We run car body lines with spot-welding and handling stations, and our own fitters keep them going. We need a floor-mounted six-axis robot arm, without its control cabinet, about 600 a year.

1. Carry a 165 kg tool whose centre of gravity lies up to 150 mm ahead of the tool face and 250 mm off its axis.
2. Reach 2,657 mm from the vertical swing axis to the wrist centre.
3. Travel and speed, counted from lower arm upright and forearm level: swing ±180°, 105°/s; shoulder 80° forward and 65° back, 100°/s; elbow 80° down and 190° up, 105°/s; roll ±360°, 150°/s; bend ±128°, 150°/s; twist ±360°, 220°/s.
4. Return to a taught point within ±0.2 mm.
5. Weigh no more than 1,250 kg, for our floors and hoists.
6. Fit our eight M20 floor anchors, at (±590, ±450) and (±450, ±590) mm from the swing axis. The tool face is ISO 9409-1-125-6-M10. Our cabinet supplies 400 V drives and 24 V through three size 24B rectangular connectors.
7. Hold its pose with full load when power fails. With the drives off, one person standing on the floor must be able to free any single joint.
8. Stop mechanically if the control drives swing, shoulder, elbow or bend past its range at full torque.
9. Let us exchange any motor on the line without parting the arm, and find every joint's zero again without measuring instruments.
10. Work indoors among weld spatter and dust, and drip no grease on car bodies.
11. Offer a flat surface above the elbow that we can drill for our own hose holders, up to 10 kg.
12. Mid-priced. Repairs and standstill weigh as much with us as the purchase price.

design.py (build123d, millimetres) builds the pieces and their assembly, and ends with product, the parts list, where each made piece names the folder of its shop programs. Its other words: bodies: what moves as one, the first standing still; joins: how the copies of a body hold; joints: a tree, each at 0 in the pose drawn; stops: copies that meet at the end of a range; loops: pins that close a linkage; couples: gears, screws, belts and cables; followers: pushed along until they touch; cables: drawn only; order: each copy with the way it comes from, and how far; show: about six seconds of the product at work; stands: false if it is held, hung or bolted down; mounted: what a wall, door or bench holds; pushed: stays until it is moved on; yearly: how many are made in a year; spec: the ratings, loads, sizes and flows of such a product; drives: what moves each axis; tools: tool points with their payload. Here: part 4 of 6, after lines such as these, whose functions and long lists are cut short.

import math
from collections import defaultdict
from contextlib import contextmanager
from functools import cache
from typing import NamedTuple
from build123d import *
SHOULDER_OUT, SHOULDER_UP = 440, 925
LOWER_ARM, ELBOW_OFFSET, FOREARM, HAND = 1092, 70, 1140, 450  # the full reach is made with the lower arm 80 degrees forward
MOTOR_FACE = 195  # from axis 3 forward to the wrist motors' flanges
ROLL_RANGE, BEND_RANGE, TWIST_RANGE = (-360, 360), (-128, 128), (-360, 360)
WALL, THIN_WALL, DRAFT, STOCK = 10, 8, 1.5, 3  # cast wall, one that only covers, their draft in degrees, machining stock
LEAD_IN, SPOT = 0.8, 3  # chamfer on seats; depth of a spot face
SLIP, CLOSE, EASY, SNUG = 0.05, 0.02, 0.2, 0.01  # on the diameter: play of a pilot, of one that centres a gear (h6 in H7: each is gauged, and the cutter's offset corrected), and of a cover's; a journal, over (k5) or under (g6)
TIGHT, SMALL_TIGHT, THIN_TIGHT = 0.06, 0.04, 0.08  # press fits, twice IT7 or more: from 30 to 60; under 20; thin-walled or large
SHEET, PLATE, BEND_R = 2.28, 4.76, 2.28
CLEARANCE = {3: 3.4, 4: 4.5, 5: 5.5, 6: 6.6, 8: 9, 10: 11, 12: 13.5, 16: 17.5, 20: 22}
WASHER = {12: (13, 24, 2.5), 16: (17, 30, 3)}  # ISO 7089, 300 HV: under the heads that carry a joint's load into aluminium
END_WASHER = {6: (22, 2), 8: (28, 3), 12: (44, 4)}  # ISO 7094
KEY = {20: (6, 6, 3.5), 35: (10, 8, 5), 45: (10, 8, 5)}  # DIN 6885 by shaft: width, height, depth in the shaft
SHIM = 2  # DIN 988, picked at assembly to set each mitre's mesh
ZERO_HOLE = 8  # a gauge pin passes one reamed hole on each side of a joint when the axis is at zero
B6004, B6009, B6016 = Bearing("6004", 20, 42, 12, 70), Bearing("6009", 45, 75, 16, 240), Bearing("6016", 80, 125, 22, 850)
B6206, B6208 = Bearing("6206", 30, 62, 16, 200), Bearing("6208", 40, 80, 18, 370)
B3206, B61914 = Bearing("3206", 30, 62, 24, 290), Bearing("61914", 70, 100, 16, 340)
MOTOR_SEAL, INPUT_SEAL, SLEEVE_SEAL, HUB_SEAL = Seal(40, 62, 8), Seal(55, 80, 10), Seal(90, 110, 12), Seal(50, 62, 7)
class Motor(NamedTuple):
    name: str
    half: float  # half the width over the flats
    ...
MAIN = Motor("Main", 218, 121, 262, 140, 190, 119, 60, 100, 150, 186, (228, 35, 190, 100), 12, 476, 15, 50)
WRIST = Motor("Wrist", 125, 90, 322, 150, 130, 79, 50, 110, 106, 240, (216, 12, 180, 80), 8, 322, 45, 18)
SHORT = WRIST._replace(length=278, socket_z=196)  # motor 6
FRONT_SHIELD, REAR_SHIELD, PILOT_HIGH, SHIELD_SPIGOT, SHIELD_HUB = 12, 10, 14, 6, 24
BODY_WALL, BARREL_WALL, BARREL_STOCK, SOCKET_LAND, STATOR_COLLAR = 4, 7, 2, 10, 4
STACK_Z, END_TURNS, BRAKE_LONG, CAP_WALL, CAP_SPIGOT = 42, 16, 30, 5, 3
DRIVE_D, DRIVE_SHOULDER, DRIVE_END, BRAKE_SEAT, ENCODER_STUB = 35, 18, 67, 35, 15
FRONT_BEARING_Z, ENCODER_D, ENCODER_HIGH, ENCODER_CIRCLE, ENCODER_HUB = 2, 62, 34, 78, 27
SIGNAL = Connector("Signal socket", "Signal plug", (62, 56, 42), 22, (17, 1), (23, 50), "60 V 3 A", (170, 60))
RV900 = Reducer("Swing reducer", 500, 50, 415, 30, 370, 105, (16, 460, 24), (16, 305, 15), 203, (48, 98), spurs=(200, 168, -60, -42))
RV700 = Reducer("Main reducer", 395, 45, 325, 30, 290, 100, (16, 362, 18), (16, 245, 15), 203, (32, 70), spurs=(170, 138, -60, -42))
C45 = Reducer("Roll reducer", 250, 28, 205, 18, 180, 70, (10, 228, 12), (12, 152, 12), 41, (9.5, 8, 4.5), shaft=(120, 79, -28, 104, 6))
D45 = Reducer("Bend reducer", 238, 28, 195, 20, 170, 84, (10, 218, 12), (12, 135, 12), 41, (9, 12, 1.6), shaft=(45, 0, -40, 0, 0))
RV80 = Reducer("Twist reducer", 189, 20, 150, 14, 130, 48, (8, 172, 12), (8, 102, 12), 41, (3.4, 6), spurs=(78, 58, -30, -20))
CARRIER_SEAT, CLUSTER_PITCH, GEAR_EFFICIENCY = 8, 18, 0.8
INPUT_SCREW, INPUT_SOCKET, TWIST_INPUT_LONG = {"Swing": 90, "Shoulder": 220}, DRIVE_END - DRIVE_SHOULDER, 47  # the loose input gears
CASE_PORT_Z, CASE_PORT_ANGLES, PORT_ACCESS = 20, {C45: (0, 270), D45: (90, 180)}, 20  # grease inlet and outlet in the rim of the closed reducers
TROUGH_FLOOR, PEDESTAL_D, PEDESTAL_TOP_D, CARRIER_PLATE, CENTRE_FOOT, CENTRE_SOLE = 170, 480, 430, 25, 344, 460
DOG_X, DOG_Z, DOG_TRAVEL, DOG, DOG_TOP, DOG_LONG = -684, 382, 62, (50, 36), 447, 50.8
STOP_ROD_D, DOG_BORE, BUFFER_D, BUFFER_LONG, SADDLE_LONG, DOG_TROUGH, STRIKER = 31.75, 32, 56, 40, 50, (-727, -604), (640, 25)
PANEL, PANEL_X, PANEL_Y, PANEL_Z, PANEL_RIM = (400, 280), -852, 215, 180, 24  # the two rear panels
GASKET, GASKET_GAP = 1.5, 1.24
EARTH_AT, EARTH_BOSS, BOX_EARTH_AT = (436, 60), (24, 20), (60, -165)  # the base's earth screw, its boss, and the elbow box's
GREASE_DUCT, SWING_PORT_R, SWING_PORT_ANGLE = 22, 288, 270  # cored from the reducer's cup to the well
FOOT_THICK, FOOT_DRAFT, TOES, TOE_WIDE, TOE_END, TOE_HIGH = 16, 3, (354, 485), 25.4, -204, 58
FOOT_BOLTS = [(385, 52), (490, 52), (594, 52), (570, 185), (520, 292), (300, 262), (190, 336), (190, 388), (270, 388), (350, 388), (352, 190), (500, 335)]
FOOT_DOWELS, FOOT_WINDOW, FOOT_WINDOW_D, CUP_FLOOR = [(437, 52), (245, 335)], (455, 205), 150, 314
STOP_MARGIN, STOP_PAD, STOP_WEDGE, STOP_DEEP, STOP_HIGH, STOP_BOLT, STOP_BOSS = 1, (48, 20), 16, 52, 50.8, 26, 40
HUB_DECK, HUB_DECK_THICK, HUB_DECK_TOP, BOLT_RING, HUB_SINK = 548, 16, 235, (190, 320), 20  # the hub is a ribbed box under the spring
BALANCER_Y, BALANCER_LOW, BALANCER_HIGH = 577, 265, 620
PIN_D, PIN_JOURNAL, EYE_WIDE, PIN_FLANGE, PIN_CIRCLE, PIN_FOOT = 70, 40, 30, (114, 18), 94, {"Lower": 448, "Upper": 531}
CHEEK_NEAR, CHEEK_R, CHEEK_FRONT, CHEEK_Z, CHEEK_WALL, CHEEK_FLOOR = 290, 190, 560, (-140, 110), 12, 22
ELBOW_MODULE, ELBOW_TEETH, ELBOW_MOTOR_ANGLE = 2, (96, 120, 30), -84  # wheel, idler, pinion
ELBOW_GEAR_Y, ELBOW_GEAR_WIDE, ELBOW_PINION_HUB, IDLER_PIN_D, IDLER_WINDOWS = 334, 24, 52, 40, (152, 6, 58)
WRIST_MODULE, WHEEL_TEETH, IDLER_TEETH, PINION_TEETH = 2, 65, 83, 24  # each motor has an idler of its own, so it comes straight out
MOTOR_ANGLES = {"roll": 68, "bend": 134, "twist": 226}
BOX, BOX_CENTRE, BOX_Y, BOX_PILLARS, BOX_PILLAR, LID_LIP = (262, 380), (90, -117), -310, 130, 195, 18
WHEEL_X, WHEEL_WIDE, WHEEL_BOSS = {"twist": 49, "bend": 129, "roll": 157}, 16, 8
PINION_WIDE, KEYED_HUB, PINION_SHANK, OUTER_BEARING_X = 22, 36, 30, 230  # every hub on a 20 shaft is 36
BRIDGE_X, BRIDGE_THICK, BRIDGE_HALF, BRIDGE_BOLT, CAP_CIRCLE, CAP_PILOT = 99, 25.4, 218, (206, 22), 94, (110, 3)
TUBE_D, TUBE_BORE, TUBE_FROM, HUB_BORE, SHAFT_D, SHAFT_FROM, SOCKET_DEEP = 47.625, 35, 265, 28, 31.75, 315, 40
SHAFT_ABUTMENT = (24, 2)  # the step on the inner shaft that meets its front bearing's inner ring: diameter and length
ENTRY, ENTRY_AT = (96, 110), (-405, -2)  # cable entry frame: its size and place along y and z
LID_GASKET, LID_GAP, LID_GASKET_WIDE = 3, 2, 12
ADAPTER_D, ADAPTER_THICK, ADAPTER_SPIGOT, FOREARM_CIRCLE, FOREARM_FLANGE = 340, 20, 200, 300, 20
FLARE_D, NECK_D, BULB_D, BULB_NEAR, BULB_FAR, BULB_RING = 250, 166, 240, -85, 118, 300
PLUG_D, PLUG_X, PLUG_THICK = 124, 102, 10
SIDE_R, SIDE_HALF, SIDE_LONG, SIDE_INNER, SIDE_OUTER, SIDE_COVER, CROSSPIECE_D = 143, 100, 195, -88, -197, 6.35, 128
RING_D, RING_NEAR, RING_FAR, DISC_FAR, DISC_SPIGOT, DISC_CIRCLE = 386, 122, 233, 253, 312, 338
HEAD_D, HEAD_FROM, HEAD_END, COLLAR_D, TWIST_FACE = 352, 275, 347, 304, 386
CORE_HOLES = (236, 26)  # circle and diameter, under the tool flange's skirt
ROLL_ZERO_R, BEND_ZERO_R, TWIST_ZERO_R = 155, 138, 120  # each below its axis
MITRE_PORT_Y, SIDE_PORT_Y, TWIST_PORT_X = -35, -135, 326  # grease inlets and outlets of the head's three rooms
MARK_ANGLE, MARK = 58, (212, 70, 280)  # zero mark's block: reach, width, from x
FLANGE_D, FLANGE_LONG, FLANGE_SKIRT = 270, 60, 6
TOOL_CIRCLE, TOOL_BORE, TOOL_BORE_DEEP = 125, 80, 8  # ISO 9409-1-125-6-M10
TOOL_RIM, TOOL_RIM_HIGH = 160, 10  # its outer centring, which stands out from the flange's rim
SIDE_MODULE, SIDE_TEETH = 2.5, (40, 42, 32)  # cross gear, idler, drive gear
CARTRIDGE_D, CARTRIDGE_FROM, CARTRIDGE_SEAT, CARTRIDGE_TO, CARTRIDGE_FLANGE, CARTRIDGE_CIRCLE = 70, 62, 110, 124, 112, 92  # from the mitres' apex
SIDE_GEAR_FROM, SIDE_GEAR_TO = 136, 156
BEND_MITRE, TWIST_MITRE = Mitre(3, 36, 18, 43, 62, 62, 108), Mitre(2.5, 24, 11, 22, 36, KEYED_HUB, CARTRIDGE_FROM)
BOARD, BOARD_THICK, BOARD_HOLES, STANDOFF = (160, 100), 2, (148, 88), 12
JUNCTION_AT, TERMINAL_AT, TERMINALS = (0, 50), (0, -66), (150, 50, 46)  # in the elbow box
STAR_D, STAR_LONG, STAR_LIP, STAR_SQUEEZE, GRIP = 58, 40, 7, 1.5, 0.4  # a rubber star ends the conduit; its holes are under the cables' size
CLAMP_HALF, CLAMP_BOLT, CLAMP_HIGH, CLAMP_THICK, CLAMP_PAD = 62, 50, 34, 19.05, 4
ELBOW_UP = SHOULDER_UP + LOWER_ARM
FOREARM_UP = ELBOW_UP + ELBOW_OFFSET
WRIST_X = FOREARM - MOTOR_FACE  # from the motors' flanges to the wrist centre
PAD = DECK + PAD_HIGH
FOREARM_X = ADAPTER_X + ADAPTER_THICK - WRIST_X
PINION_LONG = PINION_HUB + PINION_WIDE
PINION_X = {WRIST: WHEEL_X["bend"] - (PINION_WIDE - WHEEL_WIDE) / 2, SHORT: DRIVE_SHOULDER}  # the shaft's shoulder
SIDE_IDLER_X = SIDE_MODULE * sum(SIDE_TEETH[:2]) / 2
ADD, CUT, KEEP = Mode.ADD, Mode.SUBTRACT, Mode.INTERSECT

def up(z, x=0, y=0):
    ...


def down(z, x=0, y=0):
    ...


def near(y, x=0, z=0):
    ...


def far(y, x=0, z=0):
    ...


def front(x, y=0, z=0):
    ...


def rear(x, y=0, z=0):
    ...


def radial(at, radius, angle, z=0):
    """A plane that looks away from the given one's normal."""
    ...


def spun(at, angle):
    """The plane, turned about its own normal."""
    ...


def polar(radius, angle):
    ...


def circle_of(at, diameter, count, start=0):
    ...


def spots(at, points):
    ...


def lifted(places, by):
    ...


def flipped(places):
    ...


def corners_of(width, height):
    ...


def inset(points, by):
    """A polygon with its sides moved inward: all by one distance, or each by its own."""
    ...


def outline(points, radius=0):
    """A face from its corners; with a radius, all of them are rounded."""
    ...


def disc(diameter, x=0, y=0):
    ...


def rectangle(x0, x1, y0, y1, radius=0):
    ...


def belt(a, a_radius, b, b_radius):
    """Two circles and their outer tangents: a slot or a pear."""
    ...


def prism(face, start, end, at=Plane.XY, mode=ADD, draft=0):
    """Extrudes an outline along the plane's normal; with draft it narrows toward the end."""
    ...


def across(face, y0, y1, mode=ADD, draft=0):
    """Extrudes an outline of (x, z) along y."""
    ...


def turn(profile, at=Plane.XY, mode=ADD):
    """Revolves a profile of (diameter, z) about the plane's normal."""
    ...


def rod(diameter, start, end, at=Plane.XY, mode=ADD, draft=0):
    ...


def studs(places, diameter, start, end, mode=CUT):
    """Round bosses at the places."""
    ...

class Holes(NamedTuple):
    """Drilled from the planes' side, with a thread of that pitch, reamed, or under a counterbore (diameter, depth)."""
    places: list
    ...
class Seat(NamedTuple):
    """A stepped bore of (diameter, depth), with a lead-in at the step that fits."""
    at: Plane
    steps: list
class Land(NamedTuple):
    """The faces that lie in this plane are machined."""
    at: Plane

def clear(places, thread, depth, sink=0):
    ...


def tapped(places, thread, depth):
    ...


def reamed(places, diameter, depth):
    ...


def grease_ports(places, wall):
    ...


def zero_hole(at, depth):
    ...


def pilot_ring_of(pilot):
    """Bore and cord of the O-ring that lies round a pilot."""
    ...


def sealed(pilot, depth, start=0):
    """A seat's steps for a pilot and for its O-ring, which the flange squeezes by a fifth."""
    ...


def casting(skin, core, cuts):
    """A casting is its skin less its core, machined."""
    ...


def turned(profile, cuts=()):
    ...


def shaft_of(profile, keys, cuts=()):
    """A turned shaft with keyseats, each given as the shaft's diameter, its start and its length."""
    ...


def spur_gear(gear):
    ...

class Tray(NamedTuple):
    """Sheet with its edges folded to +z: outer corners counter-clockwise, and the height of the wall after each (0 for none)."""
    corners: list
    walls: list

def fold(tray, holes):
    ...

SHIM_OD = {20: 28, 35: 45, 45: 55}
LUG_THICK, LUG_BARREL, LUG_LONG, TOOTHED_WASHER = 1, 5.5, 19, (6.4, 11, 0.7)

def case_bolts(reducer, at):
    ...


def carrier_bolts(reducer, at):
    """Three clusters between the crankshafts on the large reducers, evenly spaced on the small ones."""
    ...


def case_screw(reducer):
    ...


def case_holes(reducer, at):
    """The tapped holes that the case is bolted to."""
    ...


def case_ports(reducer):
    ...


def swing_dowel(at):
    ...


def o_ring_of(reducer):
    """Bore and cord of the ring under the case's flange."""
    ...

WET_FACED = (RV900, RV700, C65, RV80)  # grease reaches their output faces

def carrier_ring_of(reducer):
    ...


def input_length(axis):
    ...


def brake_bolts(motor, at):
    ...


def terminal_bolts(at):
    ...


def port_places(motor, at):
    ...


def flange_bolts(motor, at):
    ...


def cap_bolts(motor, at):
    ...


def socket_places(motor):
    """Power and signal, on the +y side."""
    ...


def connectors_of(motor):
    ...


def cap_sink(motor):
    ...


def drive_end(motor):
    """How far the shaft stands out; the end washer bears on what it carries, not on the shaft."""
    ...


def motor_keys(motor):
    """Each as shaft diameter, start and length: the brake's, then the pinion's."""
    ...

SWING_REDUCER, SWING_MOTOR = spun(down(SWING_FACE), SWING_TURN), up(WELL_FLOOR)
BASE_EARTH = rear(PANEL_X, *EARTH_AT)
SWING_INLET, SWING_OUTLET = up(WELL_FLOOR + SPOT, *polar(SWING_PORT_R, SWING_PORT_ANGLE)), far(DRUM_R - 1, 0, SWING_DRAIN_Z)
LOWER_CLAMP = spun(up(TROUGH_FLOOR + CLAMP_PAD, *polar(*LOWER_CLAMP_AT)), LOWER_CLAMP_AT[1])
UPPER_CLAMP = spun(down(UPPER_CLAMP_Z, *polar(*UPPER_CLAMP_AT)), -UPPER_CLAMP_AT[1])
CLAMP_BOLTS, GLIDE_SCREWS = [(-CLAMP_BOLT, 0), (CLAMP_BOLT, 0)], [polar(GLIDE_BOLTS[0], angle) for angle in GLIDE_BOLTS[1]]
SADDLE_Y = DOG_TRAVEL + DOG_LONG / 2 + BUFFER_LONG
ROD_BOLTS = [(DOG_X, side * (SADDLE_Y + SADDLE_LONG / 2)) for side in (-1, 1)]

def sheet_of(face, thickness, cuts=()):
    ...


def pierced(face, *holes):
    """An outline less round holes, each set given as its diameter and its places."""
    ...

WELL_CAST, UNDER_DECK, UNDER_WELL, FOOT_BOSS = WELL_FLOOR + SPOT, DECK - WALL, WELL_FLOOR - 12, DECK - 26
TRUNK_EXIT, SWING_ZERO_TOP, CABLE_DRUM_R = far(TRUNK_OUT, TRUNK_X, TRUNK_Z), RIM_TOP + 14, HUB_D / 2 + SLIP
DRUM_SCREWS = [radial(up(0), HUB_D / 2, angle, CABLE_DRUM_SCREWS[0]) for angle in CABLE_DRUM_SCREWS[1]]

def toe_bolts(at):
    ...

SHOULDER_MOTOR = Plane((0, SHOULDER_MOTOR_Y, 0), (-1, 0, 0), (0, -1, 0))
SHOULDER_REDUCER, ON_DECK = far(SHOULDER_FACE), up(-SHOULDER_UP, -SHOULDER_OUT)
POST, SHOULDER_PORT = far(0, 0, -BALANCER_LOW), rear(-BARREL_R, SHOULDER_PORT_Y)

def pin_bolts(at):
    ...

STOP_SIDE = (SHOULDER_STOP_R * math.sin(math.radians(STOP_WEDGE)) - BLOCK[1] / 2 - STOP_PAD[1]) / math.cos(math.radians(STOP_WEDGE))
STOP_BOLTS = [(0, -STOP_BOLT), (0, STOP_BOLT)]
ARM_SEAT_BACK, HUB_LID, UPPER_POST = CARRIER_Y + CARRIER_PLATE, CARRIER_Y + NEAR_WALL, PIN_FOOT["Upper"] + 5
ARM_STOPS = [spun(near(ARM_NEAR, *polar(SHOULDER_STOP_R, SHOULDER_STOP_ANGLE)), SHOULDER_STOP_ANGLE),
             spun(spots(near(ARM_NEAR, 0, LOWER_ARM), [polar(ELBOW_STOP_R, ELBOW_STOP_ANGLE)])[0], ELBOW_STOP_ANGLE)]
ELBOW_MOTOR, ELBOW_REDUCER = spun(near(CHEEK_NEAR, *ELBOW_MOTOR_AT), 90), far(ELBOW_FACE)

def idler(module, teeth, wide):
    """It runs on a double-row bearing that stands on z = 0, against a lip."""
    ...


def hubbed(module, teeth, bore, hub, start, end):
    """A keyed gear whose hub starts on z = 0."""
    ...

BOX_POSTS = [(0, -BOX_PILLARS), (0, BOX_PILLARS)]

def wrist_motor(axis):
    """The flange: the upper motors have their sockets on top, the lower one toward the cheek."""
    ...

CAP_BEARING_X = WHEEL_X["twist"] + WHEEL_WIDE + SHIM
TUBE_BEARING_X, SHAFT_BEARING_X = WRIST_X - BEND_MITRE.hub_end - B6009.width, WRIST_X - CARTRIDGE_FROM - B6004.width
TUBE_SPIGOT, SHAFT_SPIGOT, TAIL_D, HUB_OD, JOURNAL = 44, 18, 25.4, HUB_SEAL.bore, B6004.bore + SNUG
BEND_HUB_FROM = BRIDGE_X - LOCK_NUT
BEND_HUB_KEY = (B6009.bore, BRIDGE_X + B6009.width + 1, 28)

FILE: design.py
def bend_hub_profile():
    shoulder, end = WHEEL_X["bend"] + WHEEL_WIDE, TUBE_FROM + SOCKET_DEEP
    return [(HUB_BORE, BEND_HUB_FROM, "C0.5"), (B6009.bore, BEND_HUB_FROM, "C1"), (B6009.bore, BRIDGE_X - 1), (B6009.bore + SNUG, BRIDGE_X), (B6009.bore + SNUG, shoulder), (HUB_OD, shoulder, "C0.5"), (HUB_OD, end, "C0.5"),
            (TUBE_SPIGOT, end, "C1"), (TUBE_SPIGOT, TUBE_FROM), (HUB_BORE, TUBE_FROM, "C2")]


@cache
def make_bend_hub():
    return shaft_of(bend_hub_profile(), [BEND_HUB_KEY])


def bend_tube_profile():
    spigot, end = TUBE_FROM + SOCKET_DEEP + 2, WRIST_X - BEND_MITRE.hub_end + 30
    return [(TUBE_BORE, TUBE_FROM, "C0.5"), (TUBE_SPIGOT + THIN_TIGHT, TUBE_FROM, "C1"), (TUBE_SPIGOT + THIN_TIGHT, spigot), (TUBE_D, spigot, "C0.5"), (TUBE_D, TUBE_BEARING_X, "C0.3"),
            (B6009.bore + SNUG, TUBE_BEARING_X), (B6009.bore + SNUG, end, "C1"), (TUBE_BORE, end, "C0.5")]


@cache
def make_bend_tube():
    return turned(bend_tube_profile())


TAIL_FROM = WHEEL_X["twist"] - WHEEL_WIDE
TAIL_KEY, MITRE_KEY = (B6004.bore, TAIL_FROM + 2, 28), (B6004.bore, TWIST_MITRE.front + 6, 28)


def twist_tail_profile():
    start, shoulder, end = TAIL_FROM + 0.5, CAP_BEARING_X + B6004.width, SHAFT_FROM + SOCKET_DEEP
    return [(0, start), (JOURNAL, start, "C1"), (JOURNAL, shoulder), (TAIL_D, shoulder, "C0.5"), (TAIL_D, end, "C0.5"), (SHAFT_SPIGOT, end, "C0.8"), (SHAFT_SPIGOT, SHAFT_FROM), (0, SHAFT_FROM)]


def twist_tail_cuts():
    return [tapped([down(TAIL_FROM + 0.5)], 8, 20)]


@cache
def make_twist_tail():
    return shaft_of(twist_tail_profile(), [TAIL_KEY], twist_tail_cuts())


TWIST_SHAFT_END = WRIST_X - TWIST_MITRE.front - 0.5
TWIST_SHAFT_KEY = (B6004.bore, WRIST_X - MITRE_KEY[1] - MITRE_KEY[2], MITRE_KEY[2])


def twist_shaft_profile():
    spigot, (abutment, long) = SHAFT_FROM + SOCKET_DEEP + 2, SHAFT_ABUTMENT
    return [(0, SHAFT_FROM), (SHAFT_SPIGOT + SMALL_TIGHT, SHAFT_FROM, "C1"), (SHAFT_SPIGOT + SMALL_TIGHT, spigot), (SHAFT_D, spigot, "C0.5"), (SHAFT_D, SHAFT_BEARING_X - long, "C0.5"),
            (abutment, SHAFT_BEARING_X - long), (abutment, SHAFT_BEARING_X, "C0.2"), (JOURNAL, SHAFT_BEARING_X), (JOURNAL, TWIST_SHAFT_END, "C1"), (0, TWIST_SHAFT_END)]


def twist_shaft_cuts():
    return [tapped([up(TWIST_SHAFT_END)], 8, 20)]


@cache
def make_twist_shaft():
    return shaft_of(twist_shaft_profile(), [TWIST_SHAFT_KEY], twist_shaft_cuts())


# ---------------------------------------------------------------- elbow box: it lies on its floor
JUNCTION_STANDOFFS = [(JUNCTION_AT[0] + x, JUNCTION_AT[1] + y) for x, y in corners_of(*BOARD_HOLES)]
TERMINAL_STANDOFFS = [tuple(at.origin)[:2] for at in terminal_bolts(up(0, *TERMINAL_AT))]
BOX_ENTRY = Plane((-BOX[0] / 2, ENTRY_AT[1] - BOX_CENTRE[1], BOX_Y - ENTRY_AT[0]), (0, 0, -1), (-1, 0, 0))


BOX_HIGH = BOX_PILLAR + SHEET - LID_GAP


def box_tray():
    """Floor and two walls; the two ends are welded on, so that no corner stays open."""
    return Tray(corners_of(BOX[0], BOX[1] - 2 * SHEET), [BOX_HIGH, 0] * 2)


def box_end_outline():
    corner = f"R{BEND_R + SHEET}"
    return outline([(-BOX[0] / 2, 0, corner), (BOX[0] / 2, 0, corner), (BOX[0] / 2, BOX_HIGH), (-BOX[0] / 2, BOX_HIGH)])


@cache
def make_box_end():
    return sheet_of(box_end_outline(), SHEET)


def lid_gasket_outline():
    return (outline(corners_of(*BOX)) - outline(inset(corners_of(*BOX), LID_GASKET_WIDE), 3)).face()


@cache
def make_lid_gasket():
    return sheet_of(lid_gasket_outline(), LID_GASKET)


def box_holes():
    return [disc(CLEARANCE[6], *BOX_EARTH_AT), *(disc(CLEARANCE[8], *point) for point in BOX_POSTS), *(disc(4.2, *point) for point in JUNCTION_STANDOFFS + TERMINAL_STANDOFFS)]


@cache
def make_elbow_box():
    with BuildPart() as box:
        fold(box_tray(), box_holes())
        prism(outline(corners_of(*ENTRY), 8), -5, 1, BOX_ENTRY, CUT)
    return box.part


def lid_tray():
    return Tray(inset(corners_of(*BOX), -SHEET - 0.5), [LID_LIP] * 4)


def lid_holes():
    return [disc(CLEARANCE[8], *point) for point in BOX_POSTS]


@cache
def make_box_lid():
    with BuildPart() as lid:
        fold(lid_tray(), lid_holes())
    return lid.part


# ================================================================ forearm and wrist: their origin is the wrist centre
BEND_REDUCER, TWIST_REDUCER, DISC_SEAT = far(BULB_FAR), front(TWIST_FACE), BULB_FAR + D45.face
CARTRIDGES = {"cross": near(0), "drive": near(0, SIDE_LONG), "input": front(SIDE_LONG)}  # each from its mitre's apex
STUD_FOOT, STUD_BOSS, STUD_D = 8 - SIDE_INNER, SIDE_GEAR_FROM - 12, 38
SIDE_BOLTS = [polar(SIDE_R - 10, angle) for angle in range(90, 271, 45)] + [(x, side * z) for x, z in ((140, SIDE_HALF - 10), (225, SIDE_HALF - 10), (SIDE_LONG + SIDE_HALF - 10, 35)) for side in (-1, 1)]


BEND_STOP_X, BEND_STOP_Z, _ = Vector(*polar(SIDE_LONG, BEND_RANGE[1] + STOP_MARGIN)) - (0, CROSSPIECE_D / 2 + STOP_PAD[1])
BEND_STOPS = [up(BEND_STOP_Z, BEND_STOP_X), down(-BEND_STOP_Z, BEND_STOP_X)]  # pads in the neck, which the head's crosspiece meets
BULB_PORT = down(-BULB_D / 2)
MITRE_PORTS = [up(CROSSPIECE_D / 2, SIDE_LONG, MITRE_PORT_Y), down(-CROSSPIECE_D / 2, SIDE_LONG, MITRE_PORT_Y)]
SIDE_PORTS = [down(-SIDE_R, 0, SIDE_PORT_Y), down(-SIDE_HALF, SIDE_LONG, SIDE_PORT_Y)]
TWIST_PORTS = [up(HEAD_D / 2, TWIST_PORT_X), down(-HEAD_D / 2, TWIST_PORT_X)]


def forearm_bolts(at):
    return circle_of(at, FOREARM_CIRCLE, 12, 15)


def adapter_profile():
    """z = 0 is its rear face."""
    return [(C45.shaft[1], CARRIER_SEAT, "C0.5"), (C45.carrier, CARRIER_SEAT), (C45.carrier, 0, "C0.8"), (ADAPTER_D, 0, "C1"), (ADAPTER_D, ADAPTER_THICK, "C0.5"),
            (ADAPTER_SPIGOT - SLIP, ADAPTER_THICK), (ADAPTER_SPIGOT - SLIP, ADAPTER_THICK + 5, "C0.8"), (C45.shaft[1], ADAPTER_THICK + 5, "C1")]


def adapter_cuts():
    return [clear(carrier_bolts(C45, up(ADAPTER_THICK + 5)), 12, ADAPTER_THICK - 1), tapped(forearm_bolts(up(ADAPTER_THICK)), 10, ADAPTER_THICK + 3),
            Holes([up(ADAPTER_THICK, 0, -ROLL_ZERO_R)], ZERO_HOLE + 3, ADAPTER_THICK + 1)]


@cache
def make_forearm_adapter():
    return turned(adapter_profile(), adapter_cuts())


@cache
def forearm_skin():
    face = FOREARM_X + FOREARM_FLANGE
    with BuildPart() as skin:
        turn([(0, FOREARM_X), (ADAPTER_D, FOREARM_X), (ADAPTER_D, face, "R3"), (FLARE_D, face), (NECK_D, face + 50, "R120"), (NECK_D, -200, "R400"), (NECK_D + 4, -60), (0, -60)], front(0))
        turn([(0, BULB_NEAR), (BULB_D, BULB_NEAR, "R45"), (BULB_D, 70, "R20"), (BULB_RING, BULB_FAR - 18, "R6"), (BULB_RING, BULB_FAR), (0, BULB_FAR)], far(0))
        rod(PLUG_D + 16, 60, PLUG_X + SPOT, front(0))
        rod(PLUG_D + 12, PLUG_X + SPOT, BULB_D, front(0), CUT)
        studs(forearm_bolts(front(face)), 20, -10, 0)  # cast pockets for the screws' heads, since no cutter reaches past the bulb
    return skin.part


@cache
def forearm_core():
    face, wall = FOREARM_X + FOREARM_FLANGE, -BEND_MITRE.hub_end
    with BuildPart() as core:
        turn([(0, BULB_NEAR + 22), (B61914.od + 18, BULB_NEAR + 22), (B61914.od + 26, BULB_NEAR + 12), (BULB_D - 2 * WALL - 4, BULB_NEAR + 12, "R30"), (BULB_D - 2 * WALL - 4, 70), (D45.spigot - 8, 86), (D45.spigot - 8, BULB_FAR), (0, BULB_FAR)], far(0))
        prism(belt((0, 0), PLUG_D / 2 + 10, (16, 0), PLUG_D / 2 + 6), PLUG_X - 18, BULB_D, front(0), CUT)  # the plug's boss runs into the reducer's ring, which feeds it
        rod(B6009.od + 17, wall, 0, front(0))
        turn([(0, FOREARM_X), (ADAPTER_SPIGOT - 8, FOREARM_X), (ADAPTER_SPIGOT - 8, face + 8), (NECK_D - 2 * WALL, face + 48, "R100"), (NECK_D - 2 * WALL, wall - 24, "C7"), (0, wall - 24)], front(0))
        for at in BEND_STOPS:
            prism(rectangle(-STOP_PAD[0] / 2 - WALL, wall - BEND_STOP_X - 10, -STOP_PAD[0] / 2 - WALL, STOP_PAD[0] / 2 + WALL), -WALL, STOP_PAD[1], at, CUT)
            prism(outline(corners_of(STOP_PAD[0] + 2, STOP_PAD[0] + 2), 5), 0, STOP_PAD[1] + 5, at)
    return core.part


def forearm_cuts():
    return [Land(rear(FOREARM_X)), Seat(rear(FOREARM_X), [(ADAPTER_SPIGOT, 6)]), clear(flipped(forearm_bolts(front(FOREARM_X))), 10, FOREARM_FLANGE - 8),
            zero_hole(rear(FOREARM_X, 0, -ROLL_ZERO_R), FOREARM_FLANGE + 1), grease_ports([BULB_PORT], WALL + 2), zero_hole(far(BULB_FAR, 0, -BEND_ZERO_R), 36),
            Seat(front(PLUG_X + SPOT), [(PLUG_D, SPOT + PLUG_THICK), (PLUG_D - 8, 27)]), Seat(front(-BEND_MITRE.hub_end), [(B6009.seat, B6009.width), (B6009.od - 9, 30)]),
            Land(near(BULB_NEAR)), Seat(near(BULB_NEAR), [(B61914.seat, B61914.width), (B61914.od - 9, 28)]),
            Land(BEND_REDUCER), Seat(BEND_REDUCER, [(D45.spigot, D45.spigot_long + 2)]), case_holes(D45, BEND_REDUCER)]


@cache
def make_forearm():
    return casting(forearm_skin(), forearm_core(), forearm_cuts())


def wrist_plug_profile():
    return [(0, 0), (PLUG_D + THIN_TIGHT, 0, "C1"), (PLUG_D + THIN_TIGHT, PLUG_THICK, "C0.5"), (0, PLUG_THICK)]


def wrist_plug_cuts():
    return [grease_ports([up(PLUG_THICK)], PLUG_THICK)]


@cache
def make_wrist_plug():
    return turned(wrist_plug_profile(), wrist_plug_cuts())


def side_outline(wall=0):
    """A keyhole: round about axis 5, with a tongue that reaches to the head."""
    radius, half, end, blend = SIDE_R - wall, SIDE_HALF - wall, SIDE_LONG + SIDE_HALF - wall, 100 + wall
    with BuildSketch() as side:
        Circle(radius)
        add(outline([(0, -half), (end, -half, f"R{60 - wall}"), (end, half, f"R{60 - wall}"), (0, half)]))
        fillet([corner for corner in side.vertices() if abs(math.hypot(corner.X, corner.Y) - radius) < 0.01 and abs(abs(corner.Y) - half) < 0.01], blend)
    return side.face()


def far_arm(wall):
    """It joins the ring to the head."""
    prism(outline([(120, RING_NEAR + wall), (HEAD_FROM + 40 - 7 * wall, RING_NEAR + wall), (HEAD_FROM + 40 - 7 * wall, HEAD_D / 2 - 26 + 1.5 * wall), (170, RING_FAR - 12 - 1.5 * wall), (120, RING_FAR - 12 - 1.5 * wall)]), wall - 85, 85 - wall)


@cache
def head_skin():
    reach, width, start = MARK
    with BuildPart() as skin:
        across(side_outline(), SIDE_OUTER, SIDE_INNER)
        turn([(0, SIDE_INNER - 1), (CROSSPIECE_D, SIDE_INNER - 1), (CROSSPIECE_D, CROSSPIECE_D / 2, "R50"), (0, CROSSPIECE_D / 2)], far(0, SIDE_LONG))
        turn([(0, SIDE_LONG), (CROSSPIECE_D - 10, SIDE_LONG), (HEAD_D, HEAD_FROM, "R12"), (HEAD_D, HEAD_END, "R4"), (COLLAR_D, HEAD_END, "R3"), (COLLAR_D, TWIST_FACE, "R3"), (0, TWIST_FACE)], front(0))
        turn([(0, RING_NEAR), (RING_D, RING_NEAR, "R8"), (RING_D, RING_FAR), (0, RING_FAR)], far(0))
        far_arm(0)
        prism(rectangle(HEAD_D / 2 - 20, reach, -width / 2, width / 2, 4), start, HEAD_END - 5, spun(front(0), MARK_ANGLE))
    return skin.part


@cache
def head_core():
    """Three closed grease rooms, for the reducer, the side gears and the mitres; the dry hollow round them; and the ring's hollow."""
    hub, gear_floor, seat, cup = CARTRIDGE_FLANGE + 12, SIDE_INNER - 12, SIDE_LONG + CARTRIDGE_SEAT + SPOT, RV80.spigot + 8
    with BuildPart() as core:
        turn([(cup, seat - WALL, "C4"), (hub, seat - WALL), (hub, SIDE_LONG + 15, "C4"), (HEAD_D - 2 * WALL - 4, HEAD_FROM + 7, "C6"), (HEAD_D - 2 * WALL - 4, HEAD_END - WALL, "C3"), (COLLAR_D - 2 * WALL - 4, HEAD_END - WALL),
              (COLLAR_D - 2 * WALL - 4, TWIST_FACE - 14, "C4"), (RV80.od + 24, TWIST_FACE - 14), (RV80.od + 8, TWIST_FACE - 26), (cup, TWIST_FACE - 26, "C4")], front(0))
        studs(circle_of(TWIST_REDUCER, CORE_HOLES[0], 4, 45), CORE_HOLES[1], -20, 0, ADD)
        for at in TWIST_PORTS:  # a duct from each to the reducer's cup
            rod(GREASE_DUCT + 10, RV80.spigot / 2 - HEAD_D / 2 - 10, 0, at, CUT)
            rod(GREASE_DUCT - 6, RV80.spigot / 2 - HEAD_D / 2 - 12, -WALL - 2, at)
        rod(RV80.spigot - 8, seat, TWIST_FACE, front(0))
        across(side_outline(-2), SIDE_OUTER, SIDE_INNER + 1, CUT)
        rod(CROSSPIECE_D - 2, SIDE_INNER, 0, far(0, SIDE_LONG), CUT)
        across(side_outline(WALL), SIDE_OUTER, gear_floor)
        studs([near(0, *point) for point in SIDE_BOLTS], 12, -SIDE_OUTER - 24, -SIDE_OUTER)
        for at in (CARTRIDGES["cross"], CARTRIDGES["drive"]):
            studs([at], CARTRIDGE_D + 20, -SIDE_INNER, CARTRIDGE_SEAT + SPOT)
            studs(cartridge_bolts(at), 18, -SIDE_INNER, CARTRIDGE_SEAT + SPOT)
        rod(STUD_D + 24, -SIDE_INNER, STUD_BOSS, near(0, SIDE_IDLER_X), CUT)
        rod(STUD_D - 2 * STOCK, STUD_FOOT + STOCK, STUD_BOSS, near(0, SIDE_IDLER_X))  # the stud's seat is cored
        turn([(0, SIDE_INNER), (CROSSPIECE_D - 2 * WALL - 4, SIDE_INNER), (CROSSPIECE_D - 2 * WALL - 4, CROSSPIECE_D / 2 - WALL, "R40"), (0, CROSSPIECE_D / 2 - WALL)], far(0, SIDE_LONG))
        rod(CARTRIDGE_D + 10, SIDE_LONG, SIDE_LONG + CARTRIDGE_FROM + 6, front(0))
        turn([(0, RING_NEAR), (D45.od + 14, RING_NEAR), (D45.od + 14, RING_NEAR + WALL), (RING_D - 2 * WALL - 4, RING_NEAR + WALL, "C3"), (RING_D - 2 * WALL - 4, RING_FAR - 22), (DISC_SPIGOT - 8, RING_FAR - 22), (DISC_SPIGOT - 8, RING_FAR), (0, RING_FAR)], far(0))
        far_arm(WALL)
        for angle in CASE_PORT_ANGLES[D45]:
            rod(PORT_ACCESS, -WALL - 8, 1, radial(BEND_REDUCER, RING_D / 2, angle, CASE_PORT_Z + 4.5))
        prism(rectangle(HEAD_D / 2 - 24, MARK[0] - WALL, WALL - MARK[1] / 2, MARK[1] / 2 - WALL, 6), MARK[2] + WALL + 4, HEAD_END - 5 - WALL, spun(front(0), MARK_ANGLE))
    return core.part


def cartridge_bolts(at):
    return circle_of(at, CARTRIDGE_CIRCLE, 4, 45)


def disc_bolts(at):
    return circle_of(at, DISC_CIRCLE, 12, 15)


def head_cuts():
    seats = [at.offset(CARTRIDGE_SEAT) for at in CARTRIDGES.values()]
    return [Land(near(SIDE_OUTER)), tapped([near(SIDE_OUTER, *point) for point in SIDE_BOLTS], 6, 13),
            Seat(seats[0].offset(SPOT), [(CARTRIDGE_FLANGE + 4, SPOT), *sealed(CARTRIDGE_D, SPOT + CARTRIDGE_SEAT + SIDE_INNER + 4, SPOT)]),
            *(Seat(at.offset(SPOT), [(CARTRIDGE_FLANGE + 4, SPOT), (CARTRIDGE_D, 50)]) for at in seats[1:]),
            *(tapped(cartridge_bolts(at), 8, 14) for at in seats), Seat(near(-STUD_BOSS, SIDE_IDLER_X), [(STUD_D, STUD_BOSS - STUD_FOOT)]),
            Land(far(RING_FAR)), Seat(far(RING_FAR), [(DISC_SPIGOT, 8)]), tapped(disc_bolts(far(RING_FAR)), 10, 25),
            Land(TWIST_REDUCER), Seat(TWIST_REDUCER, [(RV80.spigot, RV80.spigot_long + 2)]), case_holes(RV80, TWIST_REDUCER), zero_hole(front(TWIST_FACE, 0, -TWIST_ZERO_R), 15),
            zero_hole(far(RING_NEAR + WALL, 0, -BEND_ZERO_R), WALL + 1), grease_ports(MITRE_PORTS + SIDE_PORTS + TWIST_PORTS, WALL + 2)]


@cache
def make_wrist_head():
    return casting(head_skin(), head_core(), head_cuts())


def output_disc_profile():
    """It joins the bend reducer's carrier to the head's ring. Its z is the robot's y."""
    boss, pilot, well = DISC_SEAT - CARRIER_SEAT, DISC_SPIGOT - SLIP, D45.out_bolts[1] + 30
    return [(0, DISC_SEAT), (D45.carrier, DISC_SEAT), (D45.carrier, boss, "C0.8"), (D45.carrier + 26, boss, "C1"), (D45.carrier + 26, RING_FAR - 6), (pilot, RING_FAR - 6, "C0.8"), (pilot, RING_FAR),
            (RING_D, RING_FAR, "C0.5"), (RING_D, DISC_FAR, "C2"), (well, DISC_FAR, "C2"), (well, DISC_SEAT + 20), (0, DISC_SEAT + 20)]


def output_disc_cuts():
    return [clear(carrier_bolts(D45, up(DISC_SEAT + 20)), 12, 22), clear(disc_bolts(up(DISC_FAR)), 10, DISC_FAR - RING_FAR + 2, 10)]


@cache
def make_output_disc():
    return turned(output_disc_profile(), output_disc_cuts())


def side_cover_outline():
    return pierced(side_outline(), (CLEARANCE[6], SIDE_BOLTS))


@cache
def make_side_cover():
    return sheet_of(side_cover_outline(), SIDE_COVER)


def side_gasket_outline():
    return (side_cover_outline() - side_outline(2 * WALL)).face()


@cache
def make_side_gasket():
    return sheet_of(side_gasket_outline(), GASKET)


def cartridge_profile():
    """Two bearings against a common shoulder; z counts from the mitre's apex."""
    near_end, far_end, nose = CARTRIDGE_FROM + B6004.width, CARTRIDGE_TO - B6004.width, CARTRIDGE_D - 2 * SNUG
    return [(B6004.seat, CARTRIDGE_FROM, "C0.8"), (nose, CARTRIDGE_FROM, "C1"), (nose, CARTRIDGE_SEAT), (CARTRIDGE_FLANGE, CARTRIDGE_SEAT, "C0.5"), (CARTRIDGE_FLANGE, CARTRIDGE_TO, "C1"),
            (B6004.seat, CARTRIDGE_TO, "C0.8"), (B6004.seat, far_end), (36, far_end), (36, near_end), (B6004.seat, near_end)]


def cartridge_cuts():
    return [clear(cartridge_bolts(up(CARTRIDGE_TO)), 8, CARTRIDGE_TO - CARTRIDGE_SEAT + 2, 6)]


@cache
def make_cartridge():
    return turned(cartridge_profile(), cartridge_cuts())


CROSS_KEYS = (MITRE_KEY, (B6004.bore, CARTRIDGE_TO + SHIM + 2, 25))
CROSS_ENDS = TWIST_MITRE.front + 0.5, SIDE_GEAR_TO - 0.5


def cross_shaft_profile():
    (start, end), near_end, far_end = CROSS_ENDS, CARTRIDGE_FROM + B6004.width, CARTRIDGE_TO - B6004.width
    return [(0, start), (JOURNAL, start, "C1"), (JOURNAL, near_end), (TAIL_D, near_end, "C0.5"), (TAIL_D, far_end, "C0.5"), (JOURNAL, far_end), (JOURNAL, end, "C1"), (0, end)]


def cross_shaft_cuts():
    return [tapped([down(CROSS_ENDS[0])], 8, 20), tapped([up(CROSS_ENDS[1])], 8, 20)]


@cache
def make_cross_shaft():
    return shaft_of(cross_shaft_profile(), CROSS_KEYS, cross_shaft_cuts())


def side_gear(teeth):
    return hubbed(SIDE_MODULE, teeth, B6004.bore, KEYED_HUB, SIDE_GEAR_FROM - CARTRIDGE_TO - SHIM, SIDE_GEAR_TO - CARTRIDGE_TO - SHIM)


def side_idler():
    return idler(SIDE_MODULE, SIDE_TEETH[1], SIDE_GEAR_TO - SIDE_GEAR_FROM)


@cache
def make_cross_gear():
    return spur_gear(side_gear(SIDE_TEETH[0]))


@cache
def make_side_idler():
    return spur_gear(side_idler())


@cache
def make_drive_gear():
    return spur_gear(side_gear(SIDE_TEETH[2]))


SIDE_BEARING = (SIDE_GEAR_FROM + SIDE_GEAR_TO - B3206.width) / 2
STUD_END, STUD_JOURNAL = SIDE_BEARING + B3206.width - 0.5, B3206.bore - SNUG  # the inner ring stands still under its load, so it slides on and the end screw clamps it


def idler_stud_profile():
    return [(0, STUD_FOOT), (STUD_D + TIGHT, STUD_FOOT, "C1"), (STUD_D + TIGHT, SIDE_BEARING, "C0.5"), (STUD_JOURNAL, SIDE_BEARING), (STUD_JOURNAL, STUD_END, "C1"), (0, STUD_END)]


def idler_stud_cuts():
    return [tapped([up(STUD_END)], 12, 25)]

@cache
def make_idler_stud():
    return turned(idler_stud_profile(), idler_stud_cuts())


def tool_flange_profile():
    """Its face is ISO 9409-1-125-6-M10, with the 80 H7 centring bore and the 160 h8 outer centring; its z is the robot's x."""
    seat, start, inside = TWIST_FACE + RV80.face, HAND - FLANGE_LONG, FLANGE_D - 2 * FLANGE_SKIRT
    return [(0, seat), (RV80.carrier, seat), (RV80.carrier, seat - CARRIER_SEAT, "C0.8"), (inside, seat - CARRIER_SEAT, "R5"), (inside, start, "C0.5"), (FLANGE_D, start, "C1"), (FLANGE_D, HAND - TOOL_RIM_HIGH, "C2"),
            (TOOL_RIM, HAND - TOOL_RIM_HIGH), (TOOL_RIM, HAND, "C0.8"),
            (TOOL_BORE, HAND, "C0.8"), (TOOL_BORE, HAND - TOOL_BORE_DEEP), (0, HAND - TOOL_BORE_DEEP)]


def tool_flange_cuts():
    web = HAND - TWIST_FACE - RV80.face
    return [clear(carrier_bolts(RV80, up(HAND)), 8, web + 1, 9), tapped(circle_of(up(HAND), TOOL_CIRCLE, 6, 30), 10, web + CARRIER_SEAT + 3), reamed(circle_of(up(HAND), TOOL_CIRCLE, 1), 10, 10),
            zero_hole(up(HAND - TOOL_RIM_HIGH, 0, -TWIST_ZERO_R), web + CARRIER_SEAT + 1 - TOOL_RIM_HIGH)]


@cache
def make_tool_flange():
    return turned(tool_flange_profile(), tool_flange_cuts())


# ================================================================ layout: every copy's place, body and joins, in the order of assembly
places, bodies, joins, groups, steps, cables = defaultdict(list), defaultdict(list), [], [], [[]], []
X, Y, Z, REACH = Vector(1, 0, 0), Vector(0, 1, 0), Vector(0, 0, 1), 700


def listed(vector):
    return [round(v, 4) for v in Vector(vector)]


def step(copies, way, travel, **more):
    steps[-1].append({"put": copies, "from": listed(way * math.copysign(1, travel)), "travel": abs(travel), **more} if travel else {"put": copies, **more})


@contextmanager
def group(name):
    """What is built on the bench first."""
    steps.append([])
    yield
    groups.append({"group": name, "steps": steps.pop()})


def press(copies, host, kind="press"):
    joins.extend([copy, host, kind] for copy in ([copies] if isinstance(copies, str) else copies))


class Link(NamedTuple):
    """A body, and the frame that its places are given in. A travel counts along the place's normal."""
    body: str
    frame: Location = Location()

    def moving(self, body):
        return Link(body, self.frame)

    def within(self, at):
        return Link(self.body, self.frame * at.location)

    def world(self, at):
        return Plane(self.frame * at.location)

    def point(self, *point):
        return (self.frame * Pos(*point)).position

    def place(self, name, at):
        places[name].append(self.frame * at.location)
        bodies[self.body].append(f"{name}-{len(places[name])}")
        return bodies[self.body][-1]

    def put(self, name, at, travel=0, way=None):
        many = at if isinstance(at, list) else [at]
        copies = [self.place(name, one) for one in many]
        step(copies, self.world(way or many[0]).z_dir, travel)
        return copies if many is at else copies[0]

    def fit(self, name, at, travel):
        step([f"@{name}"], self.world(at).z_dir, travel)

    def screws(self, thread, length, at, kind="Screw", travel=REACH):
        return self.put(f"{kind} M{thread}x{length}", at, travel)

    def bolts(self, thread, length, at):
        """Screws on hardened washers."""
        self.put(f"Washer M{thread}", at, REACH)
        self.screws(thread, length, lifted(at, WASHER[thread][2]))

    def grease_plug(self, at):
        self.put("Grease plug", at, 100)

    def unit(self, parts, at, travel):
        """The parts of one bought unit, each on its own body, go in together."""
        copies = [self.moving(body).place(name, spun(at, angle)) for name, body, angle in parts]
        step(copies, self.world(at).z_dir, travel)
        return copies

    def bearing(self, bearing, at, travel, outer):
        """The inner ring is on this body."""
        return self.unit([(f"{bearing.code} inner ring", self.body, 0), (f"{bearing.code} outer ring", outer, 0)], at, travel)

    def key(self, shaft, start, length):
        return self.put(f"Key {KEY[shaft][0]}x{length} in {shaft}", up(start), 40, front(0))

    def shim(self, bore, at, travel=100):
        self.put(f"Shim {bore}x{SHIM_OD[bore]}", at, travel)

    def wave_spring(self, bearing, at):
        """It goes into the bore before its bearing, whose face is the plane."""
        self.put(f"{bearing.code} wave spring", at, -60)

    def end_screw(self, thread, at):
        self.put(f"End washer M{thread}", at, REACH)
        self.screws(thread, 25 if thread == 12 else 20, at.offset(END_WASHER[thread][1]))

    def o_ring(self, size, at):
        """It lies in a groove of the face that looks along the plane's normal."""
        return self.put(f"O-ring {size[0]}x{size[1]}", at.offset(-0.4 * size[1]), REACH)


def keyed_to(at, direction):
    return Plane(at.origin, direction, at.z_dir)


def build_reducer(reducer, link, output, shaft_body=None, angle=0):
    """On the bench: the link is that of its case, with the reducer's own frame."""
    parts = [(f"{reducer.name} case", link.body, 0), (f"{reducer.name} carrier", output, 0)] + ([(f"{reducer.name} shaft", shaft_body, angle)] if shaft_body else [])
    copies = link.unit(parts, up(0), 0)
    link.o_ring(o_ring_of(reducer), down(0))
    if reducer in WET_FACED:
        link.moving(output).o_ring(carrier_ring_of(reducer), up(reducer.face))
    for port in case_ports(reducer).places if reducer in CASE_PORT_ANGLES else ():
        link.grease_plug(port)
    return copies


def bolt_case(reducer, link):
    """Fits the reducer that was last made ready."""
    link.fit(groups[-1]["group"], up(0), REACH)
    link.screws(reducer.case_bolts[0], case_screw(reducer), case_bolts(reducer, up(reducer.flange)))


class Servo(NamedTuple):
    link: Link
    motor: Motor
    rotor: Link
    stator_copy: str
    rotor_copy: str
    gear: str
    plugs: list


def build_servo(axis, motor, link, fit_gear, key=None, turn=0):
    """On the bench: the link has the motor's own frame; key is the way that the shaft's keys look, turn that of the sockets."""
    name, long, hub, top = motor.name, "Short wrist" if motor is SHORT else motor.name, motor.length - SHIELD_HUB, up(motor.length + CAP_SPIGOT)
    rotor = Link(f"{axis} rotor", keyed_to(link.world(up(0)), key or link.world(up(0)).x_dir).location)
    sockets, kinds, (brake_key, drive_key) = [spun(at, turn) for at in socket_places(motor)], connectors_of(motor), motor_keys(motor)
    with group(f"{axis} rotor set"):
        shaft = rotor.put(f"{long} shaft", up(0))
        magnets = rotor.put(f"{name} rotor", up(0), 300)
        front_inner, front_outer = rotor.bearing(B6208, up(FRONT_BEARING_Z), -300, link.body)
        press([magnets, front_inner, rotor.key(*brake_key)], shaft)
    with group(f"{axis} stator set"):
        body = link.put(f"{long} body", up(0))
        stator = link.put(f"{name} stator", up(0), -250)
        press(stator, body, "glue")
        press(link.put("Lead grommet", far(motor.stator / 2 + BARREL_WALL, 0, motor.socket_z), motor.half), body)
        for kind, at in zip(kinds, sockets if motor is MAIN else sockets[:1]):
            link.put(kind.socket, at, 40)
    with group(f"{axis} brake set"):
        link.put(f"{name} rear shield", up(SHORT.length - WRIST.length if motor is SHORT else 0))
        link.wave_spring(B6206, up(hub + B6206.width))
        rear_inner, _ = rotor.bearing(B6206, up(hub), -60, link.body)  # it floats
        link.unit([(f"{name} brake", link.body, 0)], down(hub), 60)
        steps[-1][-1]["put"].append(rotor.place(f"{name} brake disc", down(hub)))
        link.screws(6, 40, lifted(brake_bolts(motor, down(hub)), BRAKE_LONG))
    with group(f"{axis} motor"):
        shield = link.put(f"{name} front shield", up(0))
        press([link.put("Motor seal", down(MOTOR_SEAL.width + 1 - PILOT_HIGH), 40), front_outer], shield)
        for part in ("rotor set", "stator set", "brake set"):
            link.fit(f"{axis} {part}", up(0), REACH)
        link.screws(6, 25, port_places(motor, up(motor.length)))
        link.screws(6, 20, port_places(motor, down(6.5)))
        link.unit([("Encoder", link.body, 0), ("Encoder disc", rotor.body, 0)], top, 60)
        rotor.screws(5, 12, top.offset(ENCODER_HUB))
        link.screws(4, 12, circle_of(top.offset(4), ENCODER_CIRCLE, 2))
        link.put(f"{name} encoder cap", up(motor.length), 120)
        grip = motor.cap[1] - cap_sink(motor)
        link.screws(5, grip + 8, cap_bolts(motor, up(motor.length + grip)))
        if motor is not MAIN:
            link.put(SIGNAL.socket, sockets[1], 40)
        press([rear_inner, rotor.key(*drive_key)], shaft)
        gear = fit_gear(rotor, shaft)
    plugs = [(kind, Plane(at.location * front(kind.size[0] / 2, 0, kind.axis).location)) for kind, at in zip(kinds, sockets)]
    return Servo(link, motor, rotor, stator, magnets, gear, plugs)


def mount_servo(servo, wet=True):
    if wet:
        servo.link.o_ring(pilot_ring_of(servo.motor.pilot), up(0))
    servo.link.fit(servo.rotor.body.replace("rotor", "motor"), up(0), REACH)
    servo.link.screws(servo.motor.bolt, 30 if servo.motor is MAIN else 25, flange_bolts(servo.motor, up(FRONT_SHIELD)))


def input_gear(axis):
    def fit(rotor, _):
        gear = rotor.put(f"{axis} input gear", down(-DRIVE_SHOULDER), 100)
        rotor.screws(12, INPUT_SCREW[axis], down(-DRIVE_SHOULDER - input_length(axis)))
        return gear
    return fit


def fit_elbow_pinion(rotor, _):
    pinion = rotor.put("Elbow pinion", down(-DRIVE_SHOULDER), 100)
    rotor.end_screw(12, down(CHEEK_NEAR - ELBOW_GEAR_Y - ELBOW_GEAR_WIDE))
    return pinion


def wrist_pinion_for(axis, motor):
    """The end screw draws the pinion, and with it spacer and outer bearing, against the shaft's shoulder."""
    def fit(rotor, shaft):
        end = PINION_X[motor] + PINION_LONG
        pinion = rotor.put("Wrist pinion", up(-end), -200) if axis == "bend" else rotor.put("Wrist pinion", down(-PINION_X[motor]), 200)
        if motor is WRIST:
            rotor.put("Pinion spacer", down(-end), 100)
            press(rotor.bearing(B6004, down(-OUTER_BEARING_X), 40, "elbow")[0], shaft)
        rotor.end_screw(8, down(-drive_end(motor) - 0.5))
        return pinion
    return fit


def fit_stud(link, at, host):
    """The plane is the foot of the idler's bearing."""
    press(host, link.put("Idler stud", at.offset(-SIDE_BEARING), 300))


def fit_idler(name, body, link, at):
    """An idler on its double-row bearing, slid onto its stud and screwed tight. The plane is the bearing's foot, with a tooth on its x."""
    with group(body):
        gear = link.moving(body).put(name, at)
        _, outer = link.bearing(B3206, at, 60, body)
        press(outer, gear)
    link.fit(body, at, 300)
    link.end_screw(12, at.offset(B3206.width))
    return gear


def fit_dowels(link, size, pair, travel, host):
    """A round dowel places a piece and a diamond pin clocks it, with its lands across the line between the two."""
    dowel, diamond = pair
    press([link.put(f"Dowel {size}", dowel, travel), link.put(f"Diamond pin {size}", keyed_to(diamond, diamond.origin - dowel.origin), travel)], host)


def fit_clamp(link, pad, way):
    """Gives the cable star's middle, with the way that the cables run."""
    star = Plane(pad.origin + pad.z_dir * ((STAR_D - STAR_SQUEEZE) / 2), Z.cross(way), way)
    link.put("Cable star", star, 300, pad)
    link.put("Cable clamp", Plane(pad.origin + pad.y_dir * (CLAMP_THICK / 2), pad.x_dir, -pad.y_dir), 300, pad)
    link.put("End washer M6", spots(pad.offset(CLAMP_HIGH), CLAMP_BOLTS), 300)
    link.screws(6, 45, spots(pad.offset(CLAMP_HIGH + END_WASHER[6][1]), CLAMP_BOLTS))
    return star


def fit_stop_block(link, at):
    press(link.put("Dowel 16x36", at.offset(-18), 100), "Lower arm-1")
    block = link.put("Stop block", at, 100)
    link.screws(16, 80, spots(at.offset(STOP_HIGH), STOP_BOLTS))
    for side in (-1, 1):
        flank = spun(at, side * (90 + STOP_WEDGE))
        press(link.put("Stop pad", Plane(at.origin + at.y_dir * (side * STOP_SIDE) + at.z_dir * (STOP_HIGH / 2), at.z_dir, flank.x_dir), 40), block, "glue")


def fit_balancer_pin(link, end, at):
    link.put(f"{end} balancer pin", at, 400)
    link.screws(12, 45, pin_bolts(at.offset(PIN_FOOT[end] + PIN_FLANGE[1])))


def fit_board(name, link, sheet, at):
    """On standoffs that are pressed into the sheet from behind the plane."""
    corners = spots(at, corners_of(*BOARD_HOLES))
    press(link.put("Standoff", corners, -40), sheet)
    link.put(name, at.offset(STANDOFF), 300)
    link.screws(3, 8, lifted(corners, STANDOFF + BOARD_THICK))


def fit_earth(link, inside, wall, length, path):
    """A screw through the wall, with the lead's lug under a nut on bare metal. It gives the place where the lead leaves."""
    link.screws(6, length, flipped([inside.offset(-wall)]), travel=100)
    for name, at in (("Earth lug", inside), ("Toothed washer", inside.offset(LUG_THICK)), ("Earth nut", inside.offset(LUG_THICK + TOOTHED_WASHER[2]))):
        step([link.place(name, at)], X, 0, path=[listed(move) for move in path])
    return Plane(link.world(inside).location * front(LUG_LONG, 0, LUG_BARREL / 2).location)


def along_arm(angle):
    return Vector(polar(1, angle)[0], 0, polar(1, angle)[1])


def round_forearm(angle):
    return Vector(0, *polar(1, angle))


base, turntable = Link("base"), Link("turntable")
shoulder = Link("turntable", Pos(SHOULDER_OUT, 0, SHOULDER_UP))
arm, arm_top = shoulder.moving("lower arm"), Link("lower arm", Pos(SHOULDER_OUT, 0, ELBOW_UP))
cheek, housing = arm_top.moving("elbow"), Link("elbow", Pos(SHOULDER_OUT + MOTOR_FACE, 0, FOREARM_UP))
forearm = Link("forearm", Pos(SHOULDER_OUT + FOREARM, 0, FOREARM_UP))
head, tool = forearm.moving("head"), forearm.moving("flange")
servos, reducers, gears = {}, {}, {}

# ---------------------------------------------------------------- the six motors
base.put("Base", up(0))
servos["swing"] = build_servo("swing", MAIN, turntable.within(SWING_MOTOR), input_gear("Swing"), turn=180)
servos["shoulder"] = build_servo("shoulder", MAIN, shoulder.within(SHOULDER_MOTOR), input_gear("Shoulder"))
servos["elbow"] = build_servo("elbow", MAIN, cheek.within(ELBOW_MOTOR), fit_elbow_pinion, along_arm(ELBOW_MOTOR_ANGLE + 180))
for axis, angle in MOTOR_ANGLES.items():
    motor, mesh = SHORT if axis == "twist" else WRIST, angle + 180 + (180 - angle * WHEEL_TEETH) / PINION_TEETH
    servos[axis] = build_servo(axis, motor, housing.within(wrist_motor(axis)), wrist_pinion_for(axis, motor), round_forearm(mesh), 180 * (axis == "bend"))

# ---------------------------------------------------------------- axis 1
base.put("Glide plate", up(TROUGH_FLOOR), 400)
base.screws(6, 12, spots(up(TROUGH_FLOOR + SHEET), GLIDE_SCREWS), "Button screw")
lower_star = fit_clamp(base, LOWER_CLAMP, LOWER_CLAMP.y_dir)
base.grease_plug(SWING_OUTLET)
press(base.put("Diamond pin 16x36", flipped(swing_dowel(SWING_REDUCER.offset(RV900.face + 18))), 100), "Base-1")  # the pilot centres the carrier, and this only clocks it
with group("swing stop"):
    stop_rod = base.put("Stop rod", Plane((DOG_X, 0, DOG_Z), Z, Y))
    base.moving("stop dog").put("Stop dog", near(DOG_LONG / 2, DOG_X, DOG_Z), 300)
    buffers = [base.put("Stop buffer", at(side * (SADDLE_Y - BUFFER_LONG), DOG_X, DOG_Z), 200) for side, at in ((-1, near), (1, far))]
    press(buffers, stop_rod)
base.fit("swing stop", up(0), 200)
base.screws(12, 45, spots(up(DOG_Z + STOP_ROD_D / 2 - 6), ROD_BOLTS))
base_earth = fit_earth(base, keyed_to(flipped([BASE_EARTH.offset(-EARTH_BOSS[1])])[0], Z), EARTH_BOSS[1], 30, [X * 40, (0, PANEL_Y - EARTH_AT[0], PANEL_Z - EARTH_AT[1]), X * -200])
with group("turntable"):
    turntable.put("Turntable", up(0))
    with group("swing reducer"):
        reducers["swing"] = build_reducer(RV900, turntable.within(SWING_REDUCER), "base")
    bolt_case(RV900, turntable.within(SWING_REDUCER))
    turntable.put("Cable drum", up(0), -300)
    for at in lifted(DRUM_SCREWS, SHEET + SLIP):
        turntable.screws(6, 12, at, "Button screw", 100)
    upper_star = fit_clamp(turntable, UPPER_CLAMP, UPPER_CLAMP.y_dir)
    press(turntable.put("Trunk grommet", TRUNK_EXIT, 60), "Turntable-1")
    mount_servo(servos["swing"])
    turntable.grease_plug(SWING_INLET)
    fit_dowels(turntable, "16x36", spots(up(PAD - 18), FOOT_DOWELS), 100, "Turntable-1")
    shoulder.put("Shoulder housing", up(0), REACH)
    turntable.bolts(16, 55, flipped(spots(up(FOOT_BOSS + 2), FOOT_BOLTS)))
    turntable.put("Deck rib", [front(x - TOE_WIDE / 2, 0, PAD) for x in TOES], 300, near(0))
    turntable.screws(10, 45, toe_bolts(up(FOOT_BOSS + 2)))
turntable.fit("turntable", up(0), REACH)
# The base stands on trestles for these; like the foot's, they are torqued once and are not a service item.
base.bolts(16, 55, carrier_bolts(RV900, SWING_REDUCER.offset(RV900.face + CARRIER_PLATE - 2)))

# ---------------------------------------------------------------- axis 2 and its balancer
press(shoulder.put("Input seal", far(CUP_FLOOR - INPUT_SEAL.width), 300), "Shoulder housing-1")
fit_balancer_pin(shoulder, "Lower", POST)
with group("shoulder reducer"):
    reducers["shoulder"] = build_reducer(RV700, shoulder.within(SHOULDER_REDUCER), "lower arm")
bolt_case(RV700, shoulder.within(SHOULDER_REDUCER))
mount_servo(servos["shoulder"], wet=False)
shoulder.grease_plug(SHOULDER_PORT)
with group("lower arm"):
    arm.put("Lower arm", up(0))
    for at in ARM_STOPS:
        fit_stop_block(arm, at)
    fit_balancer_pin(arm, "Upper", far(0, 0, BALANCER_HIGH))
arm.fit("lower arm", far(0), REACH)
arm.bolts(16, 70, carrier_bolts(RV700, far(HUB_DECK - HUB_SINK)))
arm.grease_plug(far(HUB_LID))
# The gas spring is pinned empty, with the arm upright, and then charged through its valve.
step([arm.moving("spring cylinder").place("Gas spring cylinder", Plane((0, BALANCER_Y, BALANCER_HIGH), X, -Z)), arm.moving("spring rod").place("Gas spring rod", up(-BALANCER_LOW, 0, BALANCER_Y))], Y, 400)
shoulder.end_screw(12, POST.offset(BALANCER_Y + EYE_WIDE / 2 + 0.1))
arm.end_screw(12, far(BALANCER_Y + EYE_WIDE / 2 + 0.1, 0, BALANCER_HIGH))
